Subject: Spraying drone for our own fleet

We spray rice, maize and orchards under contract, with our own crews and workshop. We need a folding, battery-powered crop-spraying drone, about 500 a year as the fleet grows. Whatever breaks in the field, we repair and pay for.

Each flight carries 50 litres (50 kg) and puts out up to 20 litres a minute, with a droplet size the pilot can change. One battery must give six minutes in the air from a full tank, and full thrust should be at least 1.6 times the loaded weight. Without liquid, but with its battery, we want 53.5 kg. It must see obstacles ahead and behind, follow the ground, send the pilot a picture and work at night.

It takes off from a platform 3.6 m square on our truck. Folded, it must fit a bay 2.7 m long, 1.3 m wide and 1 m high, and the folded arms must stay put under 0.5 g on farm tracks. Crews wear gloves. They change the battery and open the tank without tools, and fill through a spout 100 mm across, with a strainer in place.

It lives in fertiliser, pesticide, dust and sun, from 0 to 40 °C, and is hosed down every evening. Crashes mostly break propellers, arms and landing gear. Our mechanics must be able to change each of these alone, with hand tools.

We aim to pay €15,000 for each aircraft with one battery.

We expect a maker with the usual trade resources: machining, sheet metal, tube work, welding and assembly in house, and suppliers for castings, forgings, extrusions, plastics, rubber, composites, coatings, motors and electronics.

The designer's answer:

**What has to be lifted, and by how many rotors**

The liquid is 50 kg. My running count of the dry aircraft comes to about 63 kg, so I size for 113 kg and not for the wish of 53.5 + 50. That is 1,108 N, or 277 N a rotor if there are four.

The 3.6 m platform decides the number of rotors. Four propellers of 56 inches (1,422 mm) sweep 6.35 m². Six of them in a ring would span at least three diameters, 4.27 m. Six of 1.2 m would just fit with their tips touching and give only 7% more area, for half as many motors, controllers and hinges again. The customer pays for those twice, once in the price and again in repairs. So it is four, knowing that a quadcopter comes down if one rotor stops. The flight controller, once programmed for it, therefore holds it inside a fence drawn for each field, at no more than 10 m above the ground and 10 m/s, and stops the other three rotors within half a second. In that time, at full thrust and with the tank empty, they can push it at 3 × 496 / 63 = 23.6 m/s², and at the worst tilt it lands about 42 m on. A flatter tilt throws it only 36 m, but at 21 m/s, from which it slides another 21² / (2 × 0.5 × 9.81) = 45 m if the ground's friction is 0.5. That makes 81 m, so crews keep everyone, themselves included, 90 m outside the fence.

With the rotors near x ±855 and y ±884, the tips span 3.13 by 3.20 m, and neighbouring tips clear each other by about 290 mm.

**Folding arms that are longer than the body**

The hinges stand 672 mm apart along the body, but the arms are 815 and 845 mm long to the motor. Each folded arm therefore runs past the other hinge. On a level frame they would collide. I slope the side beams by 12.5° and put the front hinges at 496 mm and the rear ones at 624 mm, so the front arms fold under the rear ones. With the blades folded outward too, the package is about 2.36 by 1.16 m. The filler cap is the highest point, at 904 mm.

My blade estimate, still to be tested, is 496 N a rotor at 2,600 rpm. On the 845 mm arm that makes 419 N m at the hinge. The arm is a bought carbon tube, 50 by 46 mm. At the mouth of its socket the lever is 729 mm, so 362 N m over 3,480 mm³ is 104 MPa. Whether the tube lasts at the clamp's edge isn't shown: that takes the maker's strength for this lay-up and a fatigue test of a clamped tube.

A threaded collar would lock the hinge, but gloves and grit are against it. I use a lever whose 10 mm roller drops behind hooks on both cheeks and passes centre by 1.2 mm. A spring catch holds the lever, and switches on arm and lever prevent arming if either is open. Base and lever are milled 7075, the socket milled 6061. Two M10 set screws in the base set the preload, so wear can be taken up.

**Frame**

Two beams and two crossmembers make a ladder. The beams are 40 by 72 mm box in 6061 with a 2 mm wall. At full thrust a rotor 0.86 m out bends its beam with at most about 430 N m. With a 7 mm nut hole in the top wall the section modulus is 7,600 mm³, so the stress is about 57 MPa, against a yield of about 240 MPa. Fatigue at the hole's edge is still to be worked out.

The crossmembers carry hinge pads at compound angles, deck seats and leg seats. Milling them from solid would waste most of a large block, and a die-casting tool is hard to repay on 500 of each. Sand-cast A356 with milled faces serves the price. Each end has a tongue with four M8 screws and a 16 mm spigot bonded into the box, so that all four walls take twist.

**Rotors and power**

I drive the propellers directly, because a gearbox would be one more thing to wear and seal. A stator 136 mm across with a 32 mm stack gives 2π × 0.068² × 0.032 × 22 kPa = 20 N m for good, and 30 N m for ten seconds. Loaded hover needs an estimated 15.4 N m, 77% of the lasting torque. A 20 mm shaft runs in two 6004 bearings, and the lower one takes the lift.

The battery is a bought 18-cell, 34 Ah pack of 16.5 kg. Hovering full with the sprayer on draws about 230 A, so 80% of the charge lasts 27.2 / 230 h = 7.1 minutes. At full thrust the controllers are held to 125 A each. That is 500 A of the pack's 510 A, so the sprayer stops for those seconds. Two copper busbars in a closed soft box share the current out.

**Liquid**

The tank hangs between the beams, near the middle, so that the balance changes little as it empties. It is rotation-moulded HDPE with a 3.5 mm wall. HDPE stands the chemicals, and at 500 a year a simple rotation mould suits the price better than blow-moulding tools. Three weighing cells carry it. The filler neck has a 132 mm bore, and the basket in it is 128 mm wide inside at the top and 108 mm at the bottom. The cap's thread has an 8 mm lead, so it is off in two turns.

Pressure nozzles would be cheaper, but their droplets change with the flow. Spinning discs set the droplet by speed. Four of them share 20 L/min. Flinging 5 L/min off a 73 mm disc at 15,000 rpm takes 0.083 kg/s × 1,571 rad/s × 0.0365² = 0.17 N m, against 0.22 N m rated. All four hang from the front arms, so hoses pass only two hinges. Their stems swing up by 70° for folding. A twin pump under the sloping tank floor gives 2 × 12 L/min.

**Skins, legs and leads**

Nose and tail are ASA fairings, injection moulded for sun and low weight. They are not the seal: radars, camera, radio and controllers are bought in sealed cases. The two circuit boards in the nose would corrode if they stayed bare, so both faces are sprayed with polyurethane, which stands solvents, while the sockets are masked. The coating is not drawn. Pod covers, atomiser stems and arm clips are moulded in glass-filled nylon. The skids are bent 30 by 1.5 mm 6061 tube, bent soft and aged afterwards. They are bolted into welded sockets and braced through clamps, so a bent one comes off by its screws.

Leads and hoses run inside the arms, where branches cannot catch them. They lie in a heat-set coil that pays out 150 mm, of which folding takes 110 mm at most. There is no plug at the hinge. The leads come off at the controller's screw terminals, which makes an arm change slower but saves a high-current plug in the wet.

**Building it and mending it**

The beams are bonded and bolted to the crossmembers first, then the landing gear goes on. Each arm is built on the bench with its motor, then pinned into its base. Atomisers, nose, tail and tank follow, then the propellers, and the battery last. To change an arm, the mechanic frees its leads and hoses and takes one M10 nut off the hinge pin. A blade pivots on one M8 screw, and comes off once the strap over both blades is freed of its four screws. The battery lifts out after a plunger is pulled.

**Check against the brief**

- 50 litres: 51 by my volume estimate, a thin margin; to be tested on the first tank.
- 20 L/min: pumps and discs are rated for 24; to be tested with hoses.
- Droplet size: changed by the discs' speed; the sizes at full flow are to be measured.
- Six minutes: 7.1 calculated; to be tested.
- Thrust 1.6 times weight: 4 × 496 / 1,108 = 1.79 estimated; to be tested. A nearly flat pack cannot give full speed, so the test must also find the lowest charge for taking off with a full tank.
- 53.5 kg: missed, at about 63 kg. Thin beam walls, pocketed castings and hollow motor saddles help, but milled and sand-cast pieces stay heavy. I know no cheap way to shed 9.5 kg, so I ask the buyer: will 63 kg do, or is a lighter frame worth a higher price?
- Platform: met, 3.13 by 3.20 m.
- Folded bay: met, 2.36 by 1.16 by 0.90 m.
- 0.5 g on the road: to be tested. A front arm pulls about 110 to 120 N on its clip, and my estimates of its hold run from 93 to 118 N. The rear arms lack little but the atomisers, so a webbing strap hangs from the bolt of all four clips. Its two tails go round the folded arm and meet across the clip's mouth in a buckle for gloved hands. One tail is pulled tight through the buckle, since the loop takes only about 320 mm of webbing at a front arm and 280 mm at a rear one. The strap alone must hold 240 N, twice the greatest pull. It runs at up to 45° to that pull, which makes 340 N, and it is bought for 500 N. The tails are 190 mm long, and the nearest blade passes 260 mm away.
- 100 mm spout with strainer: met, 108 mm at the narrowest.
- Battery and cap without tools: met, by a plunger pulled by hand and a cap with grips. Both are to be tried in gloves.
- Obstacles, ground, picture and night work: served by two obstacle radars, a terrain radar, a camera and two twin lamps. The radars' range, at the rear through the tail's wall, has yet to be compared with the braking distance from 10 m/s, and flown.
- Hosing down, chemicals, dust, sun and temperature: to be tested.
- Separate repair with hand tools: met for blades, arms and skids.
- €15,000: not costed, so it stays open until every piece is priced. Four rotors, sand castings and the rotation-moulded tank serve it.

One more weakness sets the length of the skids. With front feet straight below the front leg sockets, only the rear arms folded and the tank empty, the aircraft would stand by an estimated 30 mm, and without its battery by 3 mm. The feet are therefore 95 mm farther forward, for 0.1 kg more tube, which makes that about 124 and 97 mm. With the centre of mass some 560 mm up, it has to lean almost 10° before it falls, whatever the folding order. A push of about 100 N on a front motor can still tip it, so a label, which is not drawn, tells crews to fold the front arms first and unfold the rear arms first.

The model that follows has no lighter frame. Next, with the first five holding up its release:

1. Tilt the aircraft half folded.
2. Program the fence, its limits and the rotor stop, and fly against them.
3. Shake the strapped arms at 0.5 g.
4. Settle the fatigue of arm tubes and beams.
5. Price the aircraft.
6. Settle the weight before ordering casting patterns.

design.py (build123d, millimetres) builds the pieces and their assembly, and ends with product, the parts list, where each made piece names the folder of its shop programs. Its other words: bodies: what moves as one, the first standing still; joins: how the copies of a body hold; joints: a tree, each at 0 in the pose drawn; stops: copies that meet at the end of a range; cables: drawn only; order: each copy with the way it comes from, and how far; show: about six seconds of the product at work; limbs: a latch, tab or flap that bends as part of its piece; carries: the load of its use; yearly: how many are made in a year; spec: the ratings, loads, sizes and flows of such a product; drives: what moves each axis; tools: tool points with their payload; balances: it walks, flies, swims or balances. Part 1 of 5:

FILE: design.py
"""Folding crop-spraying quadcopter: 50 litre tank, four 56 inch propellers, four centrifugal atomisers."""
import functools
import math
from collections import namedtuple

from build123d import *


# ---------------------------------------------------------------- Layout: x to the nose, z up
End = namedtuple("End", "way pin azimuth rise roll length fold beam_end floor web clip_x plate_t plate_r")
FRONT = End(way=1, pin=(360, 238, 496), azimuth=52.5, rise=3.5, roll=-9, length=815, fold=125, beam_end=267, floor=444, web=329, clip_x=130, plate_t=6, plate_r=27)
REAR = End(way=-1, pin=(-312, 237, 624), azimuth=130, rise=-4.5, roll=2, length=845, fold=134, beam_end=-221, floor=580, web=-296, clip_x=-74, plate_t=8, plate_r=30)
ENDS = {"Front": FRONT, "Rear": REAR}
SIDES = {"left": 1, "right": -1}
ARMS = {f"{where.lower()} {name}": (end, side) for where, end in ENDS.items() for name, side in SIDES.items()}
ROTOR_ANGLE = {"front left": 52, "front right": 90, "rear left": 104, "rear right": 101}
BEAM_SLOPE, BEAM_Z, BEAM_Y = 12.5, 557, 186
BEAM_W, BEAM_H, BEAM_WALL = 40, 72, 2
TUBE_D, TUBE_BORE = 50, 46

CLEAR = {3: 3.4, 4: 4.5, 5: 5.5, 6: 6.6, 8: 9, 10: 11}
PITCH = {2.5: 0.45, 3: 0.5, 4: 0.7, 5: 0.8, 6: 1, 8: 1.25, 10: 1.5, 12: 1.75}
TAP_DRILL = {3: 2.5, 4: 3.3, 5: 4.2, 6: 5, 8: 6.8, 10: 8.5}
SHUT_OFF = 3  # the draft of walls with a notch or window, in which a mould's halves shut on each other
LOW = (Align.CENTER, Align.CENTER, Align.MIN)
HIGH = (Align.CENTER, Align.CENTER, Align.MAX)
PX, NX, PY, NY, PZ, NZ = (1, 0, 0), (-1, 0, 0), (0, 1, 0), (0, -1, 0), (0, 0, 1), (0, 0, -1)
BOTH = (1, -1)


# ---------------------------------------------------------------- Features that many pieces share
def sin(angle):
    return math.sin(math.radians(angle))


def cos(angle):
    return math.cos(math.radians(angle))


def tan(angle):
    return math.tan(math.radians(angle))


def polar(radius, angle):
    return radius * cos(angle), radius * sin(angle)


def corners(x, y):
    return [(a * x, b * y) for a in BOTH for b in BOTH]


def brick(x0, x1, y0, y1, z0, z1):
    return Solid.make_box(abs(x1 - x0), abs(y1 - y0), abs(z1 - z0), Plane((min(x0, x1), min(y0, y1), min(z0, z1))))


def rod(at, along, d, length, end_d=None):
    plane = Plane(origin=at, z_dir=along)
    return Solid.make_cone(d / 2, end_d / 2, length, plane) if end_d not in (None, d) else Solid.make_cylinder(d / 2, length, plane)


def turned(profile):
    """A solid of revolution about z from the corners (radius, z) of its half section."""
    with BuildPart() as part:
        with BuildSketch(Plane.XZ) as half:
            add(outline(profile))
        revolve(half.sketch, Axis.Z)
    return part.part


def outline(points):
    """A face from (x, y) corners; a third number rounds that corner."""
    flat = [p[:2] for p in points]
    area = sum(a[0] * b[1] - b[0] * a[1] for a, b in zip(flat, flat[1:] + flat[:1]))
    with BuildSketch() as sketch:
        Polygon(*(flat if area > 0 else flat[::-1]), align=None)
        for x, y, radius in (p for p in points if len(p) > 2):
            fillet(sketch.vertices().sort_by_distance((x, y, 0))[0], radius)
    return sketch.sketch


def mirrored(points):
    """The half outline on +y, and its mirror image on the way back."""
    return [*points, *((p[0], -p[1], *p[2:]) for p in points[::-1] if p[1])]


def mirrored_x(points):
    return [(p[1], p[0], *p[2:]) for p in mirrored([(p[1], p[0], *p[2:]) for p in points])]


Bore = namedtuple("Bore", "at along d depth tap thread ream flat", defaults=(0, 0, False, False))


def clearance(at, along, size, depth):
    return Bore(at, along, CLEAR[size], depth + 1)


def tapped(at, along, size, thread):
    return Bore(at, along, TAP_DRILL[size], thread + 3 * PITCH[size], size, thread)


def tapped_through(at, along, size, wall):
    return tapped(at, along, size, wall + 2.5 * PITCH[size])


def drills(holes):
    """What the drills and taps take away; depths are to the end of the full diameter."""
    cutters = []
    for hole in holes:
        radius, point = hole.d / 2, 0 if hole.flat else hole.d / 2 / tan(59)
        mouth = [(hole.tap / 2, -1), (hole.tap / 2, hole.thread), (radius, hole.thread)] if hole.tap else [(radius, -1)]
        cutters.append(Plane(origin=hole.at, z_dir=hole.along) * turned([(0, -1), *mouth, (radius, hole.depth), (0, hole.depth + point)]))
    return cutters


def faceted(facets, inset=0, edge=0, twin=True):
    """A convex body behind facets (x, y, z, azimuth, elevation of the normal), each mirrored in y, with rounded edges."""
    body = brick(-1000, 1000, -1000, 1000, -1000, 1200)
    for x, y, z, azimuth, elevation in facets:
        for side in BOTH if twin and abs(sin(azimuth) * cos(elevation)) > 0.001 else (1,):
            normal = Vector(cos(azimuth) * cos(elevation), side * sin(azimuth) * cos(elevation), sin(elevation))
            plane = Plane(origin=Vector(x, side * y, z) - normal * (inset + edge), z_dir=normal)
            body = body.cut(plane * brick(-3000, 3000, -3000, 3000, 0, 3000))
    body = body.solid()
    return body.offset_3d(None, edge, kind=Kind.ARC) if edge else body


def prism(face, z0, z1, plane=Plane.XY):
    return Solid.extrude(plane.offset(z0) * face.faces()[0], plane.z_dir * (z1 - z0))


def tube(d, bore, z0, z1):
    return turned([(bore / 2, z0), (d / 2, z0), (d / 2, z1), (bore / 2, z1)])


def rounded_box(x, y, radius, z0, z1):
    return prism(outline([(x / 2, y / 2, radius), (-x / 2, y / 2, radius), (-x / 2, -y / 2, radius), (x / 2, -y / 2, radius)]), z0, z1)


def pair(shape):
    return [shape, shape.mirror(Plane.XZ)]


def beam_z(x):
    return BEAM_Z - x * tan(BEAM_SLOPE)


def hand(end, side):
    """1 where the hinge pin stands on the arm's +y side."""
    return end.way * side


def arm_frame(end, side):
    """On the tube's axis at the hinge pin, x outward."""
    x, y, z = end.pin
    return Pos(x, side * y, z) * Rot(0, 0, side * end.azimuth) * Rot(0, -end.rise, 0)


def hinge_frame(end, side):
    return arm_frame(end, side) * Rot(hand(end, side) * end.roll, 0, 0)


def pod_frame(end, side):
    return arm_frame(end, side) * Pos(end.length, 0, 0)


def point(frame, x=0, y=0, z=0):
    return tuple((frame * Pos(x, y, z)).position)


def way(frame, direction):
    return tuple((Vector(point(frame, *direction)) - frame.position).normalized())


def aim(at, along):
    return Plane(origin=at, z_dir=along).location


# ---------------------------------------------------------------- Arm hinge: origin on the tube's axis at the pin, which stands on +y
PIN_Y, PIN_D, BUSH_D, BUSH_FLANGE, BUSH_L = 38, 12, 14, 20, 12
BASE_BACK, BASE_FLANGE, BASE_Y, BASE_BODY_Y, STOP_X = -66, 10, 46, 25, -16
BASE_FACE, STOP_SCREWS = STOP_X - 0.5, [(-17, 18 * up) for up in BOTH]  # the open arm bears on two set screws, which set the latch's preload
CHEEK_IN, CHEEK_OUT, KNUCKLE_Z = 32.5, 39.5, 31.5
BASE_BOLTS, CABLE_BORE, STOP_WALL = corners(36, 18), 30, 10
SENSOR_AT, SENSOR_D, LEVER_SENSOR_X = (-21, 0), 5, 60  # one switch tells that the arm is out, the other that its lever is shut
LEVER_AT, LEVER_PIN_D, ROLLER_AT, ROLLER_D, LEVER_H, LEVER_SWING = (14, -44), 8, (36, -42.8), 10, 39, 55  # the roller passes centre behind the hooks
HOOK_X, HOOK_TIP = ROLLER_AT[0] + ROLLER_D / 2, -46
SOCKET_FRONT, SOCKET_STEP, SOCKET_END, TUBE_SEAT, SOCKET_FLAT, SOCKET_CHAMFER, SOCKET_BORE = 29, 91, 116, 20, -30, 5.5, 34
EAR_W, EAR_Z, EAR_SCREWS, EAR_SCREW_Z, SLIT_X, SLIT_W = 20, -44, (60, 80), -38.5, 40, 4
SOCKET_NOSE_D, LEVER_GAP_Y, COLLAR_R = 57, -32, 31
SOCKET_ROOM_D, SOCKET_ROOM_X = 45, -7  # the knuckle is bored out behind the tube's seat, to save weight
CATCH_SCREWS, CATCH_X, CATCH_T, CATCH_W, CATCH_SEAT_W = (98, 110), 124, 0.6, 7.5, 10  # the catch sits on the socket's nose, so that nothing stands in the tube's bore
TOOTH_W, TOOTH_REACH = 3, 2  # the tooth in the lever's window, and how far it stands through the catch
ROOT_DOWEL_X, LINER_WALL = 70, 1.2  # the dowel clocks the tube and keeps it in; the liners guard the cables at both mouths of the hinge

BASE_HOLES = [*(clearance((BASE_BACK, y, z), PX, 8, BASE_FLANGE + 4) for y, z in BASE_BOLTS),
              Bore((BASE_BACK, *SENSOR_AT), PX, SENSOR_D + 0.1, STOP_X - BASE_BACK + 1)]
STOP_HOLES = [tapped((BASE_FACE, y, z), NX, 10, STOP_WALL + 6) for y, z in STOP_SCREWS]
BASE_PIN_HOLE = Bore((0, PIN_Y, CHEEK_OUT), NZ, PIN_D, 2 * CHEEK_OUT + 1, ream=True)


def make_hinge_base():
    """Two cheeks carry pin and hooks, whose throats fit the roller; the windows save weight, and the inside corners are round"""
    face = BASE_BACK + BASE_FLANGE
    floor = ROLLER_AT[1] + ROLLER_D / 2 + 0.2
    with BuildPart() as part:
        extrude(Plane.XY.offset(-CHEEK_OUT) * outline([
            (BASE_BACK, -BASE_Y, 2), (face + 4, -BASE_Y), (-24, floor, 12), (HOOK_X, floor, ROLLER_D / 2 + 0.2), (HOOK_X, HOOK_TIP, 1), (46, HOOK_TIP, 2), (51, -38, 4), (48, -27, 6),
            (16, -15, 12), (16, PIN_Y + 14, 14), (-14, PIN_Y + 14, 20), (face + 4, BASE_Y), (BASE_BACK, BASE_Y, 2)]), 2 * CHEEK_OUT)
        add(prism(outline([(-8, -24, 5), (6, -24, 5), (6, 22, 5), (-8, 22, 5)]), -50, 50), mode=Mode.SUBTRACT)
        add(Pos(-39.5, 0, 0) * rounded_box(23, 30, 6.5, -50, 50), mode=Mode.SUBTRACT)
        mouth = [outline([(x, -CHEEK_IN, 6.5), (70, -CHEEK_IN), (70, CHEEK_IN), (x, CHEEK_IN, 6.5)]) for x in (BASE_FACE, face)]
        add(prism(mouth[0], -60, 60, Plane.XZ), mode=Mode.SUBTRACT)
        add(pair(prism(mouth[1], BASE_BODY_Y, 60, Plane.XZ)), mode=Mode.SUBTRACT)
        add(prism(outline([(-52, -22, 6.5), (BASE_FACE - STOP_WALL, -22, 6.5), (BASE_FACE - STOP_WALL, 22, 6.5), (-52, 22, 6.5)]), -60, 60, Plane.XZ), mode=Mode.SUBTRACT)
        add(rod((BASE_BACK, 0, 0), PX, CABLE_BORE, STOP_X - BASE_BACK + 1), mode=Mode.SUBTRACT)
        add(drills([*BASE_HOLES, *STOP_HOLES, BASE_PIN_HOLE]), mode=Mode.SUBTRACT)
    return part.part


def socket_holes(sense):
    """sense: 1 with the clamp ears on -z, -1 on +z."""
    return {"top": [Bore((0, PIN_Y, KNUCKLE_Z), NZ, BUSH_D, 2 * KNUCKLE_Z + 1, ream=True), Bore((*LEVER_AT, KNUCKLE_Z), NZ, LEVER_PIN_D - 0.02, 2 * KNUCKLE_Z + 1, ream=True)],
            "pin side": [clearance((x, EAR_W / 2, sense * EAR_SCREW_Z), NY, 5, EAR_W / 2 - 1) for x in EAR_SCREWS]
            + [Bore((ROOT_DOWEL_X, COLLAR_R, 0), NY, 4.98, 8, ream=True)],
            "lever side": [tapped_through((x, -EAR_W / 2, sense * EAR_SCREW_Z), PY, 5, EAR_W / 2 - 2) for x in EAR_SCREWS]
            + [Bore((LEVER_SENSOR_X, SOCKET_FLAT, 0), PY, SENSOR_D + 0.1, 7), *(tapped_through((x, SOCKET_FLAT, 0), PY, 3, -SOCKET_FLAT - TUBE_D / 2) for x in CATCH_SCREWS)],
            "back": [Bore((STOP_X, *SENSOR_AT), PX, 4.1, 3.2, flat=True)]}


def make_socket(sense):
    """Clamps the tube; the magnet in its back face works the switch in the base."""
    with BuildPart() as part:
        extrude(Plane.XY.offset(-KNUCKLE_Z) * outline([
            (STOP_X, -27), (0, -32, 7), (6, LEVER_AT[1] - 8, 7), (22, LEVER_AT[1] - 8, 7), (22, -33, 6.5), (SOCKET_FRONT, -33), (SOCKET_FRONT, 36, 3),
            (6, PIN_Y + 13, 13), (-13, PIN_Y + 13, 12.5), (-13, 27, 8), (STOP_X, 22)]), 2 * KNUCKLE_Z)
        add(Pos(2, 0, 0) * rounded_box(22, 28, 6.5, -50, 50), mode=Mode.SUBTRACT)
        add(brick(-30, 40, LEVER_GAP_Y, -60, -LEVER_H / 2 - 0.7, LEVER_H / 2 + 0.04), mode=Mode.SUBTRACT)
        for z in BOTH:
            add(prism(outline([(STOP_X, z * (KNUCKLE_Z - SOCKET_CHAMFER)), (STOP_X + SOCKET_CHAMFER, z * KNUCKLE_Z), (STOP_X, z * KNUCKLE_Z)]), -60, 60, Plane.XZ), mode=Mode.SUBTRACT)
        with BuildSketch(Plane.YZ.offset(SOCKET_FRONT)) as collar:
            Circle(COLLAR_R)
            with Locations((0, sense * (EAR_Z + 10))):
                Rectangle(EAR_W, 20)
            with Locations((SOCKET_FLAT - 5, 0)):
                Rectangle(10, 40, mode=Mode.SUBTRACT)
            fillet([v for v in collar.vertices() if abs(abs(v.X) - EAR_W / 2) < 0.01 and abs(v.Y) < 35], 8.2)
        extrude(amount=SOCKET_STEP - SOCKET_FRONT)
        with BuildSketch(Plane.YZ.offset(SOCKET_STEP)):
            Circle(SOCKET_NOSE_D / 2)
            add(outline(mirrored([(SOCKET_FLAT, CATCH_SEAT_W / 2), polar(SOCKET_NOSE_D / 2 - 0.5, 145)])))
        extrude(amount=SOCKET_END - SOCKET_STEP)
        add(Plane.YZ * turned([(0, -20), (SOCKET_BORE / 2, -20), (SOCKET_BORE / 2, SOCKET_ROOM_X), (SOCKET_ROOM_D / 2, SOCKET_ROOM_X), (SOCKET_ROOM_D / 2, TUBE_SEAT),
                               (TUBE_D / 2, TUBE_SEAT), (TUBE_D / 2, SOCKET_END - 0.4), (TUBE_D / 2 + 0.4, SOCKET_END), (0, SOCKET_END)]), mode=Mode.SUBTRACT)
        add(prism(outline([(SLIT_X, -SLIT_W / 2, 1.99), (130, -SLIT_W / 2), (130, SLIT_W / 2), (SLIT_X, SLIT_W / 2, 1.99)]), sense * -20, sense * -50), mode=Mode.SUBTRACT)
        add(drills([hole for holes in socket_holes(sense).values() for hole in holes]), mode=Mode.SUBTRACT)
    return part.part


ROLLER_L, ROLLER_BOSS_L, RING_SLOT_W = 80, 16, 6
GRIP_RING_D, GRIP_RING_T = 14.5, 1.2  # the roller is a plain pin, greased; two rings grip its middle, in a slot of the lever, and need no groove
LEVER_HOLES = [Bore((*LEVER_AT, LEVER_H / 2), NZ, LEVER_PIN_D + 0.05, LEVER_H + 1, ream=True), Bore((*ROLLER_AT, KNUCKLE_Z), NZ, ROLLER_D + 0.05, 2 * KNUCKLE_Z + 1, ream=True),
               Bore((LEVER_SENSOR_X, SOCKET_FLAT, 0), NY, 4.1, 3.2, flat=True)]
LEVER_BACK, LEVER_BELLY, LEVER_FACE, LEVER_TIP, HANDLE_H, HANDLE_T = LEVER_AT[1] - 8, -35, -44, 200, 19, 5
LEVER_TAPER = [(62, LEVER_H / 2 + 1), (125, HANDLE_H / 2), (LEVER_TIP + 2, HANDLE_H / 2)]
HEEL_SLOT_Z, HEEL_SLOT_W, HEEL_SLOT_END = 8.5, 6, 24


def make_lever():
    """Its heel meets the socket when it is wide open. Two bosses carry the roller to within 1 of the hooks"""
    heel, inner = LEVER_AT[0] - (LEVER_GAP_Y - LEVER_AT[1]) / sin(LEVER_SWING), LEVER_FACE + HANDLE_T
    with BuildPart() as part:
        extrude(Plane.XY.offset(-LEVER_H / 2) * outline([
            (heel, LEVER_AT[1]), (heel, LEVER_BACK, 6), (56, LEVER_BACK, 10), (100, LEVER_FACE, 30), (178, LEVER_FACE, 12), (LEVER_TIP, LEVER_FACE - 2.5, 1.5), (LEVER_TIP, inner - 3, 1.5), (178, inner, 10),
            (96, inner, 20), (68, -42, 6.5), (LEVER_SENSOR_X + 4, SOCKET_FLAT), (LEVER_SENSOR_X - 4, SOCKET_FLAT), (50, LEVER_BELLY, 6.5), (8, LEVER_BELLY, 7.5)]), LEVER_H)
        add(Pos(ROLLER_AT[0], (LEVER_BACK + LEVER_BELLY) / 2, 0) * rounded_box(ROLLER_BOSS_L, LEVER_BELLY - LEVER_BACK, 5, -KNUCKLE_Z, KNUCKLE_Z))
        for z in BOTH:
            add(prism(outline([(x, z * up) for x, up in [*LEVER_TAPER, (LEVER_TIP + 2, LEVER_H)]]), 0, 60, Plane.XZ), mode=Mode.SUBTRACT)
            add(Pos(0, 0, z * HEEL_SLOT_Z) * prism(outline(mirrored([(-10, HEEL_SLOT_W / 2), (HEEL_SLOT_END, HEEL_SLOT_W / 2, 2.99)])), 0, 60, Plane.XZ), mode=Mode.SUBTRACT)
        with BuildSketch(Plane.XZ):
            with Locations((ROLLER_AT[0], 0)):
                SlotCenterToCenter(GRIP_RING_D + 0.5, RING_SLOT_W)
        extrude(amount=60, mode=Mode.SUBTRACT)
        edge, tooth = CATCH_W / 2 + 1.25, CATCH_X + CATCH_T / 2 - TOOTH_REACH
        add(prism(outline(mirrored([(CATCH_X - 12, edge, 1.6), (CATCH_X + 2, edge, 1.6), (CATCH_X + 2, TOOTH_W / 2, 1.6), (tooth, TOOTH_W / 2)])), 0, 60, Plane.XZ), mode=Mode.SUBTRACT)
        add(drills(LEVER_HOLES), mode=Mode.SUBTRACT)
    return part.part


def strip(path, thickness, radius, width):
    """Sheet bent along a line of corners in the XY plane, as wide as width in z."""
    with BuildPart() as part:
        with BuildSketch() as section:
            with BuildLine():
                FilletPolyline(*path, radius=radius + thickness / 2)
            trace(line_width=thickness)
        extrude(section.sketch, width / 2, both=True)
    return part.part


CATCH_BEND, CATCH_SWING, CATCH_EYE = 2.4, 11, (LEVER_FACE - 0.15, LEVER_FACE + 7.5)
CATCH_PATH = [(CATCH_SCREWS[0] - 5, SOCKET_FLAT - CATCH_T / 2), (CATCH_X, SOCKET_FLAT - CATCH_T / 2), (CATCH_X, LEVER_FACE - 3.5), (CATCH_X - 4, LEVER_FACE - 9)]
CATCH_HOLES = [Bore((x, SOCKET_FLAT - CATCH_T, 0), PY, 3.2, CATCH_T + 1) for x in CATCH_SCREWS]


def make_catch():
    """A leaf screwed to the socket. Its eye snaps over the lever's square tooth, and lets go only when the thumb presses its tab inboard"""
    with BuildPart() as part:
        add(strip(CATCH_PATH, CATCH_T, CATCH_BEND, CATCH_W))
        add(brick(CATCH_X - 1, CATCH_X + 1, *CATCH_EYE, -TOOTH_W / 2 - 0.4, TOOTH_W / 2 + 0.4), mode=Mode.SUBTRACT)
        add(drills(CATCH_HOLES), mode=Mode.SUBTRACT)
    return part.part


# the pin's nut takes up the end play on the bushes' flanges
HINGE_PIN = [(0, -CHEEK_OUT - 17), (4, -CHEEK_OUT - 17), (5, -CHEEK_OUT - 16), (5, -CHEEK_OUT - 2), (3.9, -CHEEK_OUT - 2), (3.9, -CHEEK_OUT + 1), (5.5, -CHEEK_OUT + 1),
             (PIN_D / 2 - 0.015, -CHEEK_OUT + 1.5), (PIN_D / 2 - 0.015, CHEEK_OUT), (10, CHEEK_OUT), (10, CHEEK_OUT + 3), (9, CHEEK_OUT + 4), (0, CHEEK_OUT + 4)]
PIN_FLATS = 17


def make_hinge_pin():
    with BuildPart() as part:
        add(turned(HINGE_PIN))
        add(pair(brick(-15, 15, PIN_FLATS / 2, 15, CHEEK_OUT - 1, CHEEK_OUT + 5)), mode=Mode.SUBTRACT)
    return part.part


# ---------------------------------------------------------------- Skids: bent in one plane, which leans outward
SKID_D, SKID_WALL, SKID_BEND, FOOT_D, FOOT_L = 30, 1.5, 75, 46, 48
SKID_Y, SKID_TOE, SKID_LEAN = 279, 2.4, 12.2
SKID_Z, HUMP_Z = FOOT_D / 2, 143
SKID_PATH = [(-324, 560), (-553, 192), (-512, SKID_Z), (-351, SKID_Z), (-202, HUMP_Z), (205, HUMP_Z), (352, SKID_Z), (664, SKID_Z), (352, 250), (307, 345), (310, 430)]
FEET_X = (-420, 409)  # the front feet stand well forward, so that it does not tip with only the rear arms folded
BRACE_D, BRACE_WALL, BRACE_Z, BRACE_END, BRACE_SEAT = 28, 1.5, 110, 50, 17
SLEEVE_D, SLEEVE_PLAY, SLEEVE_L, SLEEVE_BOLT = 36, 0.2, 52, 34
LEG_SCREWS = {FRONT: [(278, 192), (340, 146)], REAR: [(-240, 194), (-290, 134)]}
SKID_NORMAL = Vector(tan(SKID_TOE), 1, tan(SKID_LEAN)).normalized()


def skid_point(x, z, side=1):
    return Vector(x, side * (SKID_Y - x * tan(SKID_TOE) - z * tan(SKID_LEAN)), z)


def skid_frame(side):
    along = (skid_point(1, 0, side) - skid_point(0, 0, side)).normalized()
    return Plane(origin=skid_point(0, 0, side), x_dir=along, z_dir=(-side * SKID_NORMAL.X, -SKID_NORMAL.Y, -side * SKID_NORMAL.Z))


def skid_corners():
    return [tuple(skid_frame(1).to_local_coords(skid_point(x, z)))[:2] for x, z in SKID_PATH]


def sleeve_frame(end, side):
    """Where the leg's axis meets the underside of its plate; z up the leg, y along the cross bolt."""
    top, below = (skid_point(*p, side) for p in (SKID_PATH[:-3:-1] if end is FRONT else SKID_PATH[:2]))
    up = (top - below).normalized()
    across = Vector(side * SKID_NORMAL.X, SKID_NORMAL.Y, side * SKID_NORMAL.Z)
    return Plane(origin=top + up * ((end.floor - end.plate_t - top.Z) / up.Z), x_dir=across.cross(up), z_dir=up).location


def skid_bolts():
    return [tuple(skid_frame(1).to_local_coords(Vector(point(sleeve_frame(end, 1), z=-SLEEVE_BOLT))))[:2] for end in (REAR, FRONT)]


def bent_tube(points, d, wall, radius):
    with BuildPart() as part:
        with BuildLine() as path:
            FilletPolyline(*points, radius=radius)
        with BuildSketch(Plane(origin=points[0], z_dir=Vector(points[1]) - Vector(points[0]))):
            Circle(d / 2)
            Circle(d / 2 - wall, mode=Mode.SUBTRACT)
        sweep(path=path.wire())
    return part.part


def make_skid():
    with BuildPart() as part:
        add(bent_tube(skid_corners(), SKID_D, SKID_WALL, SKID_BEND))
        add(drills([clearance((x, y, SKID_D / 2), NZ, 5, SKID_D) for x, y in skid_bolts()]), mode=Mode.SUBTRACT)
    return part.part


def sleeve_holes():
    return [clearance((0, SLEEVE_D / 2, -SLEEVE_BOLT), NY, 5, SLEEVE_D)]


def sleeve_cut(end, side):
    """The plate's normal as the sleeve sees it."""
    return Vector(way(sleeve_frame(end, side).inverse(), PZ))


def make_sleeve(end, side):
    with BuildPart() as part:
        add(tube(SLEEVE_D, SKID_D + SLEEVE_PLAY, -SLEEVE_L, 30))
        split(bisect_by=Plane(origin=(0, 0, 0), z_dir=sleeve_cut(end, side)), keep=Keep.BOTTOM)
        add(drills(sleeve_holes()), mode=Mode.SUBTRACT)
    return part.part


def leg_plate_face(end):
    centre = sleeve_frame(end, 1).position
    spots = [(x - centre.X, y - centre.Y) for x, y in LEG_SCREWS[end]]
    with BuildSketch() as plate:
        Circle(end.plate_r)
        with Locations(*spots):
            Circle(11)
        for x, y in spots:
            turn, lean = math.degrees(math.atan2(y, x)), math.degrees(math.acos((end.plate_r - 11) / math.hypot(x, y)))
            add(outline([polar(end.plate_r, turn + lean), polar(end.plate_r, turn - lean), *((x + u, y + v) for u, v in (polar(11, turn - lean), polar(11, turn + lean)))]))
        with Locations(*spots):
            Circle(CLEAR[8] / 2, mode=Mode.SUBTRACT)
    return plate.sketch


def make_leg_plate(end):
    with BuildPart() as part:
        extrude(leg_plate_face(end), end.plate_t)
    return part.part


def tee_frame(end, side):
    """On the skid's slope at the brace's height: x along the skid, y along the end of the brace."""
    low, high = (skid_point(*p, side) for p in (SKID_PATH[6:4:-1] if end is FRONT else SKID_PATH[3:5]))
    along = (high - low).normalized()
    inward = Vector(0, -side, 0)
    return Plane(origin=low + along * ((BRACE_Z - low.Z) / along.Z), x_dir=along, z_dir=along.cross(inward)).location


def brace_frame(end):
    left = tee_frame(end, 1)
    return Plane(origin=(left.position.X, 0, BRACE_Z), x_dir=PY, z_dir=way(left, PZ))


def brace_corners(end):
    spots = [(side, y) for side in BOTH for y in (BRACE_SEAT, BRACE_SEAT + BRACE_END + 6)[::side]]
    return [tuple(brace_frame(end).to_local_coords(Vector(point(tee_frame(end, side), y=y))))[:2] for side, y in spots]


def make_brace(end):
    with BuildPart() as part:
        add(bent_tube(brace_corners(end), BRACE_D, BRACE_WALL, SKID_BEND))
    return part.part


TEE_WALL, TEE_L, TEE_REACH, TEE_GAP, TEE_FLANGE, TEE_BOSS = 3, 54, 62, 0.4, 4, 13
TEE_BEAD_H, TEE_BEAD_W = 1.2, 4  # a bead round each of the three mouths
TEE_SCREWS, TEE_SCREW_D, TEE_SCREW_L = [(22.5, 25), (-14, -23.5)], 4.2, 16  # the other half's two screws come into bosses at the mirrored places


def make_tee_half():
    with BuildPart() as part:
        add(rod((-TEE_L / 2, 0, 0), PX, SKID_D + 2 * TEE_WALL, TEE_L))
        add(rod((0, 0, 0), PY, BRACE_D + 2 * TEE_WALL, TEE_REACH))
        for along, reach, d in ((PX, TEE_L / 2, SKID_D), (NX, TEE_L / 2, SKID_D), (PY, TEE_REACH, BRACE_D)):
            r = d / 2 + TEE_WALL
            add(aim((0, 0, 0), along) * turned([(0, reach), (r + TEE_BEAD_H, reach), (r + TEE_BEAD_H, reach - TEE_BEAD_W + TEE_BEAD_H), (r, reach - TEE_BEAD_W), (0, reach - TEE_BEAD_W)]))
        add(prism(outline(mirrored_x([(19, -29, 4), (23, -15), (26, 10), (27, 19), (28.5, 22), (28.5, 30, 5), (15, 54)])), 0, TEE_FLANGE))
        add([rod((-x, y, 0), PZ, 9, TEE_BOSS, 8.5) for x, y in TEE_SCREWS])
        add(rod((-50, 0, 0), PX, SKID_D, 100), mode=Mode.SUBTRACT)
        add(rod((0, 0, 0), PY, BRACE_D, 100), mode=Mode.SUBTRACT)
        split(bisect_by=Plane.XY.offset(TEE_GAP))
        add([rod((side * x, y, 0), PZ, d, TEE_BOSS, d + 0.25) for x, y in TEE_SCREWS for side, d in ((1, CLEAR[4]), (-1, 3.1))], mode=Mode.SUBTRACT)
    return part.part


def make_foot():
    with BuildPart() as part:
        add(turned([(SKID_D / 2, -FOOT_L / 2), (FOOT_D / 2 - 2, -FOOT_L / 2), (FOOT_D / 2, 2 - FOOT_L / 2), (FOOT_D / 2, FOOT_L / 2 - 2), (FOOT_D / 2 - 2, FOOT_L / 2), (SKID_D / 2, FOOT_L / 2)]))
        add(brick(0, 30, -1.5, 1.5, -30, 30), mode=Mode.SUBTRACT)
    return part.part


# ---------------------------------------------------------------- Crossmembers: origin under the middle of the web
CROSS_H, CROSS_WEB, CROSS_DRAFT, CROSS_STOCK = 88, 7, 1.2, 2.5
TONGUE_L, TONGUE_T, TONGUE_Y, TONGUE_ROW, TONGUE_HOLE, TONGUE_PORT_D = 78, 11, BEAM_Y - BEAM_W / 2 + BEAM_WALL, 22, 8.2, 30
TONGUE_COLUMNS, TONGUE_STEP, SHOULDER_GAP = (11, TONGUE_L - 9), 1, 4  # from the beam's end
# At each tongue's root a spigot fills the beam's box and is bonded in with epoxy, so that all four walls take the frame's twist
BOX_SPIGOT_L, BOND = 16, 0.15
BOX_SPIGOT_Y, BOX_SPIGOT_Z = BEAM_Y + BEAM_W / 2 - BEAM_WALL - BOND, (BEAM_H / 2 - BEAM_WALL - BOND) / cos(BEAM_SLOPE)
CORNER_POCKET_DEEP, CORNER_DRAIN_D = 9, 5  # each corner's top is pocketed, and drains into the cables' bore
CORNER_POCKETS = {FRONT: [(-49, 173), (-49, 206), (17, 158), (0, 131), (-36, 173)], REAR: [(63, 173), (63, 209), (-1, 156), (11, 138), (52, 173)]}
LEG_POCKET_DEEP, WEB_WINDOW_D = 18, 44  # each corner's underside is pocketed between its leg screws, and the front web has a window, to save weight
LEG_POCKETS = {FRONT: [(-43, 179), (-35, 203), (13, 166), (-8, 137)], REAR: [(2, 155), (16, 140), (58, 176), (43, 189)]}
DECK_SCREWS_Y, WEB_HOLE_Y, PORT_D, WEB_HOLE_Z = (-100, -33, 33, 100), 57, 28, 53
REAR_CELL_X, CELL_SCREWS, CELL_RIB_L = -272, (-16, 16), 33  # a rib on the rear web carries the tank's third cell


def cross_frame(end):
    return Pos(end.web, 0, end.floor)


def cross_parting(end):
    return beam_z(end.beam_end - end.way * TONGUE_L / 2) - end.floor


def tongue_screws(end):
    """(x, z) of the four screws, class 10.9 at 20 N m, whose friction passes an arm's moment to the beam."""
    return [(x, beam_z(x) + up * TONGUE_ROW) for x in (end.beam_end - end.way * back for back in TONGUE_COLUMNS) for up in BOTH]


def port_x(end):
    """The cables enter the beam amid those screws, where the moment strains its wall least."""
    return end.beam_end - end.way * sum(TONGUE_COLUMNS) / 2


def pad_frame(end, side):
    """The face that carries a hinge base: z out along the arm."""
    return cross_frame(end).inverse() * hinge_frame(end, side) * Pos(BASE_BACK, 0, 0) * Plane.YZ.location


@functools.cache
def crossmember_casting(end):
    w, parting = end.way, cross_parting(end)
    plan = cross_frame(end).inverse() * Pos(*end.pin) * Rot(0, 0, end.azimuth) * Pos(BASE_BACK, 0, 0)
    pad = [point(plan, out, w * across)[:2] for out, across in ((6.5, BASE_Y + 2), (6.5, -BASE_Y - 2), (-15, -BASE_Y - 2))]
    shoulder = end.beam_end + SHOULDER_GAP * w - end.web
    half = [(w * CROSS_WEB / 2, 118, 12), (*pad[2], 12), (*pad[1], 3), (*pad[0], 3), (shoulder, 207.5, 4), (shoulder, TONGUE_Y - CROSS_STOCK),
            (shoulder + 18 * w, TONGUE_Y - CROSS_STOCK, 20), (-w * CROSS_WEB / 2, 122, 20)]
    ring = [*half, *((p[0], -p[1], *p[2:]) for p in half[::-1])]
    top, bottom = CROSS_H + CROSS_STOCK - parting, parting + CROSS_STOCK
    with BuildPart() as part:
        with BuildSketch(Plane.XY.offset(parting)) as plan_view:
            add(outline([p[:2] for p in ring]))
        extrude(plan_view.sketch, top, taper=CROSS_DRAFT)
        extrude(plan_view.sketch, -bottom, taper=CROSS_DRAFT)
        for y in DECK_SCREWS_Y:
            add([rod((0, y, parting), PZ, 17.5, top, 15.2), rod((0, y, parting), NZ, 17.5, bottom, 15.2)])
        if end is REAR:
            rib = Plane.XY.offset(parting) * outline(mirrored([(0, CROSS_WEB / 2 + 0.5), (CELL_RIB_L, CROSS_WEB / 2 + 0.5)]))
            extrude(rib, top, dir=PZ, taper=CROSS_DRAFT)
            extrude(rib, bottom, dir=NZ, taper=CROSS_DRAFT)
        root = shoulder + 4 * w
        tongue = (TONGUE_L, TONGUE_Y + TONGUE_T, BOX_SPIGOT_Z - 3)
        spigot = (BOX_SPIGOT_L, BOX_SPIGOT_Y + CROSS_STOCK, BOX_SPIGOT_Z + 2)
        for length, y1, height in (tongue, spigot):
            tip, y0 = shoulder - w * (SHOULDER_GAP + length), TONGUE_Y - CROSS_STOCK + 0.3
            for up in BOTH:
                reach = [height + up * (beam_z(x + end.web) - end.floor - parting) for x in (root, tip)]
                slim = [r * tan(CROSS_DRAFT) for r in reach]
                ends = [Wire.make_polygon([(x, y0, parting), (x, y1, parting), (x + lean, y1 - s, parting + up * r), (x + lean, y0 + s, parting + up * r)])
                        for x, r, s, lean in zip((root, tip), reach, slim, (0, w))]
                add(pair(Solid.make_loft(ends, ruled=True)))
    return part.part


def crossmember_holes(end):
    inverse = cross_frame(end).inverse()
    holes = [tapped((0, y, CROSS_H), NZ, 5, 13) for y in DECK_SCREWS_Y]
    if end is REAR:
        holes += [*(tapped((0, y, 0), PZ, 5, 13) for y in DECK_SCREWS_Y[::3]), Bore((REAR_CELL_X + CELL_SCREWS[0] - end.web, 0, CROSS_H), NZ, 11, 7, flat=True)]
    else:
        holes += [Bore((CROSS_WEB, 0, CROSS_H / 2), NX, WEB_WINDOW_D, 2 * CROSS_WEB, flat=True)]
    for side in BOTH:
        pad = pad_frame(end, side)
        holes += [Bore(point(inverse, port_x(end) - 1.5 * end.way, side * TONGUE_Y, beam_z(port_x(end))), (0, side, 0), TONGUE_PORT_D, TONGUE_T + 1, flat=True)]
        holes += [tapped(point(pad, y, z), way(pad, NZ), 8, 18) for y, z in BASE_BOLTS]
        holes += [tapped(point(inverse, x, side * TONGUE_Y, z), (0, side, 0), 8, TONGUE_T + 6) for x, z in tongue_screws(end)]
        holes += [Bore((*point(pad, z=-18)[:2], CROSS_H - CORNER_POCKET_DEEP), NZ, CORNER_DRAIN_D, 10)]
        holes += [tapped(point(inverse, x, side * y, end.floor), PZ, 8, 16) for x, y in LEG_SCREWS[end]]
        holes += [Bore((end.way * 5, side * WEB_HOLE_Y, WEB_HOLE_Z), (-end.way, 0, 0), PORT_D, 12, flat=True)]
    return holes


PAD_BORE_D, PAD_BORE_DEPTH = 50, 66


def flank_reliefs(end):
    """What is milled away to give the tongue its flat face, and the spigot its width."""
    root = end.beam_end - end.web + 10 * end.way
    flanks = [(root - end.way * (length + 30), y, out) for length, y, out in ((TONGUE_L + 10, TONGUE_Y, -30), (BOX_SPIGOT_L, BOX_SPIGOT_Y, 30))]
    return [outline([(tip, y), (root, y, 9.9), (root, y + out), (tip, y + out)]) for tip, y, out in flanks]


def spigot_slope(end, up):
    """(x, z) of both ends of the spigot's milled top (up = 1) or bottom."""
    ends = (end.beam_end + end.way * x for x in (-BOX_SPIGOT_L - 1, 0 if end is FRONT and up > 0 else 1.5))
    return [(x - end.web, beam_z(x) - end.floor + up * BOX_SPIGOT_Z) for x in ends]


def milled_pocket(points):
    return offset(offset(outline(points), -6.5, kind=Kind.INTERSECTION), 6.5)


def make_crossmember(end):
    pocket, leg_pocket = milled_pocket(CORNER_POCKETS[end]), milled_pocket(LEG_POCKETS[end])
    with BuildPart() as part:
        add(crossmember_casting(end))
        start = end.beam_end - end.web - TONGUE_STEP * end.way  # the tongues stand past the milled top and bottom
        add([brick(start, start + 200 * end.way, -300, 300, z, z + up * 20) for z, up in ((0, -1), (CROSS_H, 1))], mode=Mode.SUBTRACT)
        for face in flank_reliefs(end):
            add(pair(prism(face, -30, 110)), mode=Mode.SUBTRACT)
        for up in BOTH:
            slope = spigot_slope(end, up)
            add(pair(prism(outline([*slope, *((x, z + 4 * up) for x, z in slope[::-1])]), TONGUE_Y - 1, BOX_SPIGOT_Y + 1, Plane.XZ)), mode=Mode.SUBTRACT)
        add(pair(prism(pocket, CROSS_H - CORNER_POCKET_DEEP, CROSS_H)), mode=Mode.SUBTRACT)
        add(pair(prism(leg_pocket, 0, LEG_POCKET_DEEP)), mode=Mode.SUBTRACT)
        for side in BOTH:
            add(pad_frame(end, side) * brick(-70, 70, -70, 70, 0, 20), mode=Mode.SUBTRACT)
            add(pad_frame(end, side) * rod((0, 0, 1), NZ, PAD_BORE_D, PAD_BORE_DEPTH + 1), mode=Mode.SUBTRACT)
        add(drills(crossmember_holes(end)), mode=Mode.SUBTRACT)
    return part.part


# ---------------------------------------------------------------- Arm clips: origin on the beam's face, y outward, z toward the C
JAW_T, JAW_PIVOT, JAW_SWING, JAW_RIBS = 4.5, 154, 6.4, (104, 124, 144, 164)
CLIP_LIP, LIP_Y = {FRONT: 21.3, REAR: 20.2}, 16  # each lip stands 4.3 into the path of its tube, which comes in aslant
CLIP_T, CLIP_BORE, CLIP_RIM, CLIP_RIB, CLIP_CELL, CLIP_DRAFT, CLIP_BLEND = 24, 52, 2.6, 2.2, 18, 0.6, 1.1
CHANNEL_WALL, CHANNEL_DEEP, CHANNEL_L, CHANNEL_SCREWS, CLIP_BOLT_Y = 4, 20, 58, (-18, 18), 11


def clip_frame(end, side):
    """The frame of the clip that takes this arm when it is folded, and the middle of its C in that frame."""
    turn = hinge_frame(end, side) * Pos(0, hand(end, side) * PIN_Y, 0)
    folded = turn * Rot(0, 0, hand(end, side) * end.fold) * Pos(0, -hand(end, side) * PIN_Y, 0)
    along = Vector(way(folded, PX))
    centre = folded.position + along * ((end.clip_x - folded.position.X) / along.X)
    up = Vector(-along.Z, 0, along.X).normalized() * (1 if along.X > 0 else -1) * -end.way
    reach = (centre.Z - beam_z(centre.X)) / (up.Z + up.X * tan(BEAM_SLOPE))
    foot = centre - up * reach
    frame = Plane(origin=(foot.X, side * (BEAM_Y + BEAM_W / 2), foot.Z), x_dir=Vector(0, side, 0).cross(up), z_dir=up).location
    return frame, (abs(centre.Y) - BEAM_Y - BEAM_W / 2 + 0.4, reach)


def clip_centre(end):
    return [round(v, 1) for v in clip_frame(end, 1)[1]]


def clip_side_view(end):
    """The strut, with the near jaw."""
    (y, z), r, low = clip_centre(end), CLIP_BORE / 2, -CHANNEL_L / 2
    jaw = [(-2, -r - 5.6), (18, -r - 3.8), (18, -r - 1), (18, -4), (-r - 10, -4)]
    return outline([(CHANNEL_WALL, low), (CHANNEL_DEEP, low), *((y + u, z + v) for u, v in jaw), (CHANNEL_WALL, -low)])


def clip_trim(end):
    """The ribs on the far jaw's back, and its flared tip."""
    back, lip = CLIP_BORE / 2 + JAW_T, CLIP_LIP[end]
    ribs = [Rot(0, 0, angle) * outline(mirrored([(back - 2, CLIP_RIB / 2), (back + JAW_T, CLIP_RIB / 2)])) for angle in JAW_RIBS]
    tip = outline([polar(back - 1, 72), (LIP_Y + 3, lip + 6), (LIP_Y + 10, lip + 8), (LIP_Y + 10, lip - 2), (LIP_Y - 2, lip - 2)])
    return [Pos(*clip_centre(end)) * each for each in (*ribs, tip)]

def clip_pockets(end):
    """The cells between the ribs, open toward -x, with rounded corners and floors; the smallest are round, and two of those side by side are one."""
    y, z = clip_centre(end)
    with BuildSketch() as lattice:
        add(clip_side_view(end))
        offset(amount=-CLIP_RIM, kind=Kind.INTERSECTION)
        for at, radius in (((y, z), CLIP_BORE / 2 + JAW_T - 1), ((CLIP_BOLT_Y, 0), 5)):
            with Locations(at):
                RegularPolygon(radius, 12, major_radius=False, mode=Mode.SUBTRACT)
        for angle in (0, 60, 120):
            with Locations(*[(y + u, z + v) for u, v in (polar(CLIP_CELL * k, angle + 90) for k in range(-8, 9))]):
                Rectangle(400, CLIP_RIB, rotation=angle, mode=Mode.SUBTRACT)
    roomy = {cell: cell.area / cell.outer_wire().length for cell in lattice.faces() if cell.center().X < y + 6}
    polygons = [outline([tuple(edge @ 0)[:2] for edge in cell.outer_wire().order_edges() if edge.length > 0.8]) for cell, room in roomy.items() if room > 0.72]
    small = [cell.center() for cell, room in roomy.items() if 0.1 < room <= 0.72]
    clusters = [[other for other in small if (other - centre).length < 2 * CLIP_RIB] for centre in small]
    rims = [*(polygon.wire().offset_2d(-CLIP_BLEND, Kind.INTERSECTION).offset_2d(CLIP_BLEND) for polygon in polygons),
            *(Wire.make_circle(CLIP_RIB / 2, Plane(sum(near, Vector()) / len(near))) for centre, near in zip(small, clusters) if near[0] is centre)]
    floor = Plane.YZ.offset(CLIP_T / 2 - CLIP_RIB)
    cores = [Solid.extrude_taper(floor * -Face(rim), (CLIP_RIB - CLIP_T, 0, 0), -CLIP_DRAFT) for rim in rims]
    return [core.fillet(CLIP_BLEND - 0.1, core.faces().sort_by(Axis.X)[-1].edges()) for core in cores]


def make_clip(end):
    """A latticed strut and a C, whose far jaw springs over the tube."""
    (y, z), r, slim = clip_centre(end), CLIP_BORE / 2, CLIP_T * tan(CLIP_DRAFT)
    mouth = [(0, -r + 0.4), (12, -r + 0.4), (19, -r - 1), (2 * LIP_Y, -r - 1), (2 * LIP_Y, CLIP_LIP[end] + 7), (LIP_Y, CLIP_LIP[end]), (0, CLIP_LIP[end])]
    with BuildPart() as part:
        for side_view in (clip_side_view(end), *clip_trim(end)):
            extrude(Plane.YZ * side_view, CLIP_T / 2, both=True, taper=CLIP_DRAFT)
        add([rod((0, y, z), along, CLIP_BORE + 2 * JAW_T, CLIP_T / 2, CLIP_BORE + 2 * JAW_T - slim) for along in (PX, NX)])
        fillet([edge for edge in part.edges(Select.NEW) if abs(edge.center().X) < CLIP_T / 3 and edge.center().Y < y - 2 and edge.center().Z < z], CLIP_BLEND)
        for along in (PX, NX):
            add([rod((0, y, z), along, CLIP_BORE, CLIP_T / 2, CLIP_BORE + slim), rod((0, CLIP_BOLT_Y, 0), along, 5.2, CLIP_T / 2, 5.2 + slim)], mode=Mode.SUBTRACT)
        extrude(Plane.YZ * outline([(y + u, z + v) for u, v in mouth]), CLIP_T / 2, both=True, taper=-CLIP_DRAFT, mode=Mode.SUBTRACT)
        add(clip_pockets(end), mode=Mode.SUBTRACT)
    return part.part


CHANNEL_W = CLIP_T + 2 * CHANNEL_WALL
CHANNEL_HOLES = [clearance((CHANNEL_W / 2, CLIP_BOLT_Y, 0), NX, 5, CHANNEL_W), *(clearance((0, CHANNEL_WALL, z), NY, 5, CHANNEL_WALL) for z in CHANNEL_SCREWS)]
CHANNEL_SECTION = [(x * side, y) for side in BOTH for x, y in ((CHANNEL_W / 2, 0), (CHANNEL_W / 2, CHANNEL_DEEP), (CLIP_T / 2, CHANNEL_DEEP), (CLIP_T / 2, CHANNEL_WALL))[::side]]
COUNTERSINK_D = 11.2


def make_channel():
    with BuildPart() as part:
        extrude(outline(CHANNEL_SECTION), CHANNEL_L / 2, both=True)
        add(drills(CHANNEL_HOLES), mode=Mode.SUBTRACT)
        add([rod((0, CHANNEL_WALL, z), NY, COUNTERSINK_D, COUNTERSINK_D / 2 - 1, 2) for z in CHANNEL_SCREWS], mode=Mode.SUBTRACT)
    return part.part


TIE_PLATE_T, TIE_W, TIE_L, TIE_BUCKLE = 1, 20, 190, (45, 28, 9)


def make_arm_strap():
    """Two tails of webbing on one steel end plate, x along them. For flight their buckle is shut, and they hang as drawn"""
    length, width, height = TIE_BUCKLE
    with BuildPart() as part:
        add(brick(-9, 20, -TIE_W / 2, TIE_W / 2, 0, TIE_PLATE_T))
        add(brick(12, TIE_L - 5, -TIE_W / 2, TIE_W / 2, 0, 3))
        add(brick(TIE_L - length, TIE_L, -width / 2, width / 2, 0, height))
        add(drills([clearance((0, 0, TIE_PLATE_T), NZ, 5, TIE_PLATE_T)]), mode=Mode.SUBTRACT)
    return part.part


# ---------------------------------------------------------------- Weighing cells and their wedge seats
CELL_X, CELL_Y, SEAT_TOP, SEAT_L, SEAT_W = 88, 184, 592, 74, 36
CELL_L, CELL_W, CELL_H, FOOT_H, FOOT_PIN = 46, 33, 22, 14, 14
MOUNT_D, MOUNT_L, MOUNT_T, KEEPER_Z, KEEPER_PLAY = 20, 5, 2, 13.5, 1.5  # each foot floats in a rubber bush, and a screw's tip in its waist keeps it down
SEAT_RISE = SEAT_TOP - beam_z(CELL_X) - BEAM_H / 2 / cos(BEAM_SLOPE)
SEAT_NORMAL = (sin(BEAM_SLOPE), 0, cos(BEAM_SLOPE))
SEAT_SCREWS = [Vector(x, 0, -SEAT_RISE - x * tan(BEAM_SLOPE)) for x in (-28, 25)]
SEAT_GRIP = 6
SEAT_WINDOW = Bore((0, 0, 0), NZ, 22, SEAT_RISE + 4)  # under the cell, to save weight
SEAT_HOLES = [*(tapped((x, 0, 0), NZ, 5, 9) for x in CELL_SCREWS), SEAT_WINDOW,
              *(Bore(tuple(at + Vector(SEAT_NORMAL) * 30), tuple(-Vector(SEAT_NORMAL)), d, depth, flat=d > 6) for at in SEAT_SCREWS for d, depth in ((9.5, 30 - SEAT_GRIP), (CLEAR[5], 31)))]
SEAT_SECTION = [(x, z) for x in (-SEAT_L / 2, SEAT_L / 2) for z in (0, -SEAT_RISE - x * tan(BEAM_SLOPE))[::1 if x < 0 else -1]]


def make_cell_seat():
    with BuildPart() as part:
        extrude(Plane.XZ * outline(SEAT_SECTION), SEAT_W / 2, both=True)
        add(drills(SEAT_HOLES), mode=Mode.SUBTRACT)
    return part.part


# ---------------------------------------------------------------- Battery and its cradle
BATTERY_X, BATTERY_Y, BATTERY_Z, BATTERY_HEAD = (152, 303), 116, (314, 632), 592
CRADLE_X, CRADLE_W, CRADLE_T, CRADLE_JOGGLE, CRADLE_TOP, CRADLE_SCREW_Z, PLUNGER_Z = 170, 38, 3, 484, 532, 518, 380
CRADLE_PATH = [(side * y, z) for side in BOTH for y, z in ((BEAM_Y - BEAM_W / 2 - CRADLE_T / 2, CRADLE_TOP), (BEAM_Y - BEAM_W / 2 - CRADLE_T / 2, CRADLE_JOGGLE + 16),
                                                           (BATTERY_Y + 0.5 + CRADLE_T / 2, CRADLE_JOGGLE - 16), (BATTERY_Y + 0.5 + CRADLE_T / 2, BATTERY_Z[0] - CRADLE_T / 2))[::side]]
CRADLE_SCREWS, CRADLE_BEND = (-10, 10), 4
CRADLE_HOLES = [*(clearance((side * (BEAM_Y - BEAM_W / 2 - CRADLE_T), CRADLE_SCREW_Z, x), (side, 0, 0), 5, CRADLE_T) for side in BOTH for x in CRADLE_SCREWS),
                Bore((BATTERY_Y + 0.5 + CRADLE_T, PLUNGER_Z, 0), NX, 8, CRADLE_T + 1)]


def make_cradle():
    with BuildPart() as part:
        add(strip(CRADLE_PATH, CRADLE_T, CRADLE_BEND, CRADLE_W))
        add(drills(CRADLE_HOLES), mode=Mode.SUBTRACT)
    return part.part


# Two guides on the beams run in grooves of the battery's sides, and carry it above its centre of mass
GUIDE_X, GUIDE_W, GUIDE_FOOT_W, GUIDE_T, GUIDE_SEAT, GUIDE_LEAD, GROOVE_DEEP = sum(BATTERY_X) / 2, 42, 36, 4, 602, (10, 18), 7
GUIDE_FLOOR = beam_z(GUIDE_X) + BEAM_H / 2 / cos(BEAM_SLOPE)
GUIDE_FRAME = Pos(GUIDE_X, 0, GUIDE_FLOOR) * Rot(0, BEAM_SLOPE, 0)
GUIDE_SCREWS = [(x, BEAM_Y + 4) for x in (-10, 10)]


def guide_path(side):
    y = BATTERY_Y - GROOVE_DEEP + 0.5 + GUIDE_T / 2
    return [(side * (BEAM_Y + 13), GUIDE_T / 2), (side * y, GUIDE_T / 2), (side * y, 80)]


def guide_tongue():
    """(x, z) of the upright part, which stands plumb on the sloping foot."""
    inverse, (slant, lead) = GUIDE_FRAME.inverse(), GUIDE_LEAD
    half = [(GUIDE_W / 2, GUIDE_FLOOR + 20), (GUIDE_W / 2, GUIDE_SEAT - lead), (GUIDE_W / 2 - slant, GUIDE_SEAT)]
    return [(GUIDE_FOOT_W / 2, 2 * GUIDE_T + 2), *(point(inverse, GUIDE_X + x, 0, z)[::2] for x, z in mirrored_x(half)), (-GUIDE_FOOT_W / 2, 2 * GUIDE_T + 2)]


def guide_holes(side):
    return [clearance((x, side * y, GUIDE_T), NZ, 5, GUIDE_T) for x, y in GUIDE_SCREWS]


def make_guide(side):
    with BuildPart() as part:
        add(Plane.YZ * strip(guide_path(side), GUIDE_T, GUIDE_T, 2 * GUIDE_W))
        add(prism(outline([*guide_tongue(), (-GUIDE_FOOT_W / 2, -1), (GUIDE_FOOT_W / 2, -1)]), -250, 250, Plane.XZ), mode=Mode.INTERSECT)
        add(drills(guide_holes(side)), mode=Mode.SUBTRACT)
    return part.part


# ---------------------------------------------------------------- Side beams
BEAM_X = (FRONT.beam_end + REAR.beam_end) / 2
BEAM_L = (FRONT.beam_end - REAR.beam_end) / cos(BEAM_SLOPE)
BEAM_PORTS, BEAM_PORT_D, BEAM_NUT_D, BEAM_NUT_HEAD = [(x, beam_z(x)) for x in map(port_x, (REAR, FRONT))], 25, 7, (8, 0.5)
BEAM_DRAIN_D, BEAM_DRAIN_X = 5, FRONT.beam_end - BOX_SPIGOT_L - 6  # the spigot seals the low end, so the bottom wall has a drain behind it


def beam_frame(side):
    return Pos(BEAM_X, side * BEAM_Y, beam_z(BEAM_X)) * Rot(0, BEAM_SLOPE, 0)


def beam_nuts(side):
    """The rivet nuts for cradle, battery guide, clips and cell seat, each with z out of the beam."""
    return [*(aim((CRADLE_X + x, side * (BEAM_Y - BEAM_W / 2), CRADLE_SCREW_Z), (0, -side, 0)) for x in CRADLE_SCREWS),
            *(aim(point(clip_frame(end, side)[0], z=z), (0, side, 0)) for end in ENDS.values() for z in CHANNEL_SCREWS),
            *(aim(Vector(CELL_X, side * CELL_Y, SEAT_TOP) + at, SEAT_NORMAL) for at in SEAT_SCREWS),
            *(GUIDE_FRAME * Pos(x, side * y, 0) for x, y in GUIDE_SCREWS)]


def beam_holes(side):
    inverse, inner, out = beam_frame(side).inverse(), side * (BEAM_Y - BEAM_W / 2), (0, side, 0)
    holes = [Bore(point(inverse, x, inner, z), out, TONGUE_HOLE, BEAM_WALL + 1) for end in ENDS.values() for x, z in tongue_screws(end)]
    holes += [Bore(point(inverse, x, inner, z), out, BEAM_PORT_D, BEAM_WALL + 1) for x, z in BEAM_PORTS]
    holes += [Bore(point(inverse, BEAM_DRAIN_X, side * BEAM_Y, beam_z(BEAM_DRAIN_X) - BEAM_H / 2 / cos(BEAM_SLOPE)), PZ, BEAM_DRAIN_D, BEAM_WALL + 1)]
    for nut in beam_nuts(side):
        at, along = point(inverse * nut), way(inverse * nut, NZ)
        holes += [Bore(at, along, BEAM_NUT_D, BEAM_WALL + 1), Bore(at, along, BEAM_NUT_HEAD[0] + 0.2, BEAM_NUT_HEAD[1], flat=True)]
    return holes


def make_beam(side):
    with BuildPart() as part:
        with BuildSketch(Plane.YZ):
            RectangleRounded(BEAM_W, BEAM_H, BEAM_WALL)
            Rectangle(BEAM_W - 2 * BEAM_WALL, BEAM_H - 2 * BEAM_WALL, mode=Mode.SUBTRACT)
        extrude(amount=BEAM_L, both=True)
        for end in BOTH:
            split(bisect_by=Plane(origin=(end * BEAM_L / 2, 0, 0), z_dir=(end * cos(BEAM_SLOPE), 0, end * sin(BEAM_SLOPE))), keep=Keep.BOTTOM)
        add(drills(beam_holes(side)), mode=Mode.SUBTRACT)
    return part.part


# ---------------------------------------------------------------- Motor mount: origin on the tube's axis under the motor
MOUNT_X, MOUNT_TOP, MOUNT_W, MOUNT_FLANGE, MOUNT_RING, MOUNT_GAP = (-102, 36), 36, 104, 4.5, 3, 1
MOUNT_EAR_Y, SADDLE_EAR, CAP_EAR, CAP_FOOT_W, CAP_RIB_W, POD_FLOOR, POD_WALL = 38, 11, 8, 36, 8, -34, 2
SADDLE_HOLLOW, SADDLE_RING = (4.5, 23.5), 2.5  # two hollows run between the tube's seat and the flange; the web between them holds the dowel
CLAMP_X, CLAMP_LUG_L = (-92, -50, -12), 15
CLAMP_SCREWS = [(x, side * 32) for x in CLAMP_X for side in BOTH]
MOTOR_SCREWS, SPIGOT_D = corners(25, 45), 50
LEAD_X, LEAD_HOLE_D, DOWEL_X = -86, 22, -52
CONTROLLER_SCREWS = [(-90, 36 * side) for side in BOTH]
STEM_X = (2, -234)
BRACKET_SCREWS, COVER_SCREWS = corners(29.5, 12), [(-80, 12 * side) for side in BOTH]
HOSE_ANGLE, HOSE_HOLE_D = -42, 17


def hose_hole(x, side, depth):
    return Bore((x, side * 34 * cos(HOSE_ANGLE), 34 * sin(HOSE_ANGLE)), (0, -side * cos(HOSE_ANGLE), -sin(HOSE_ANGLE)), HOSE_HOLE_D, depth)


def saddle_section():
    under = MOUNT_TOP - MOUNT_FLANGE
    with BuildSketch() as section:
        add(outline([(s * y, z, *r) for s in BOTH for y, z, *r in ((MOUNT_EAR_Y, MOUNT_GAP), (MOUNT_EAR_Y, SADDLE_EAR, 1), (26, SADDLE_EAR, 2), (26, under, 2), (MOUNT_W / 2, under), (MOUNT_W / 2, MOUNT_TOP, 1))[::s]]))
        with BuildSketch(mode=Mode.SUBTRACT) as hollows:
            add([outline([(s * SADDLE_HOLLOW[0], 0), (s * SADDLE_HOLLOW[1], 0), (s * SADDLE_HOLLOW[1], under - 0.5), (s * SADDLE_HOLLOW[0], under - 0.5)]) for s in BOTH])
            Circle(TUBE_D / 2 + SADDLE_RING, mode=Mode.SUBTRACT)
            fillet(hollows.vertices(), 1.2)
        Circle(TUBE_D / 2, mode=Mode.SUBTRACT)
    return section.sketch


def cap_section():
    foot, rib = POD_FLOOR + POD_WALL, BRACKET_SCREWS[0][1]
    with BuildSketch() as section:
        Circle(TUBE_D / 2 + SADDLE_RING)
        add(outline([(-MOUNT_EAR_Y, 0), (-MOUNT_EAR_Y, -CAP_EAR, 1), (MOUNT_EAR_Y, -CAP_EAR, 1), (MOUNT_EAR_Y, 0)]))
        with Locations((rib, 0), (-rib, 0)):
            add(outline(mirrored_x([(CAP_RIB_W / 2, 0), (CAP_RIB_W / 2, foot, 1)])))
        Circle(TUBE_D / 2, mode=Mode.SUBTRACT)
        add(outline([(-50, -MOUNT_GAP), (50, -MOUNT_GAP), (50, 50), (-50, 50)]), mode=Mode.SUBTRACT)
    return section.sketch


SADDLE_HOLES = [*(tapped_through((x, y, MOUNT_GAP), PZ, 5, SADDLE_EAR - MOUNT_GAP) for x, y in CLAMP_SCREWS),
                *(clearance((x, y, MOUNT_TOP), NZ, 6, MOUNT_FLANGE) for x, y in MOTOR_SCREWS),
                *(tapped_through((x, y, MOUNT_TOP), NZ, 4, MOUNT_FLANGE) for x, y in CONTROLLER_SCREWS),
                Bore((LEAD_X, 0, MOUNT_TOP), NZ, LEAD_HOLE_D, 16), Bore((DOWEL_X, 0, MOUNT_TOP), NZ, 4.98, 13, ream=True)]
CAP_HOLES = [*(clearance((x, y, -MOUNT_GAP), NZ, 5, CAP_EAR) for x, y in CLAMP_SCREWS),
             *(tapped_through((x, y, POD_FLOOR + POD_WALL), PZ, 4, 11) for x, y in [*((STEM_X[0] + x, y) for x, y in BRACKET_SCREWS), *COVER_SCREWS]),
             *(hose_hole(STEM_X[0], side, 13) for side in BOTH)]
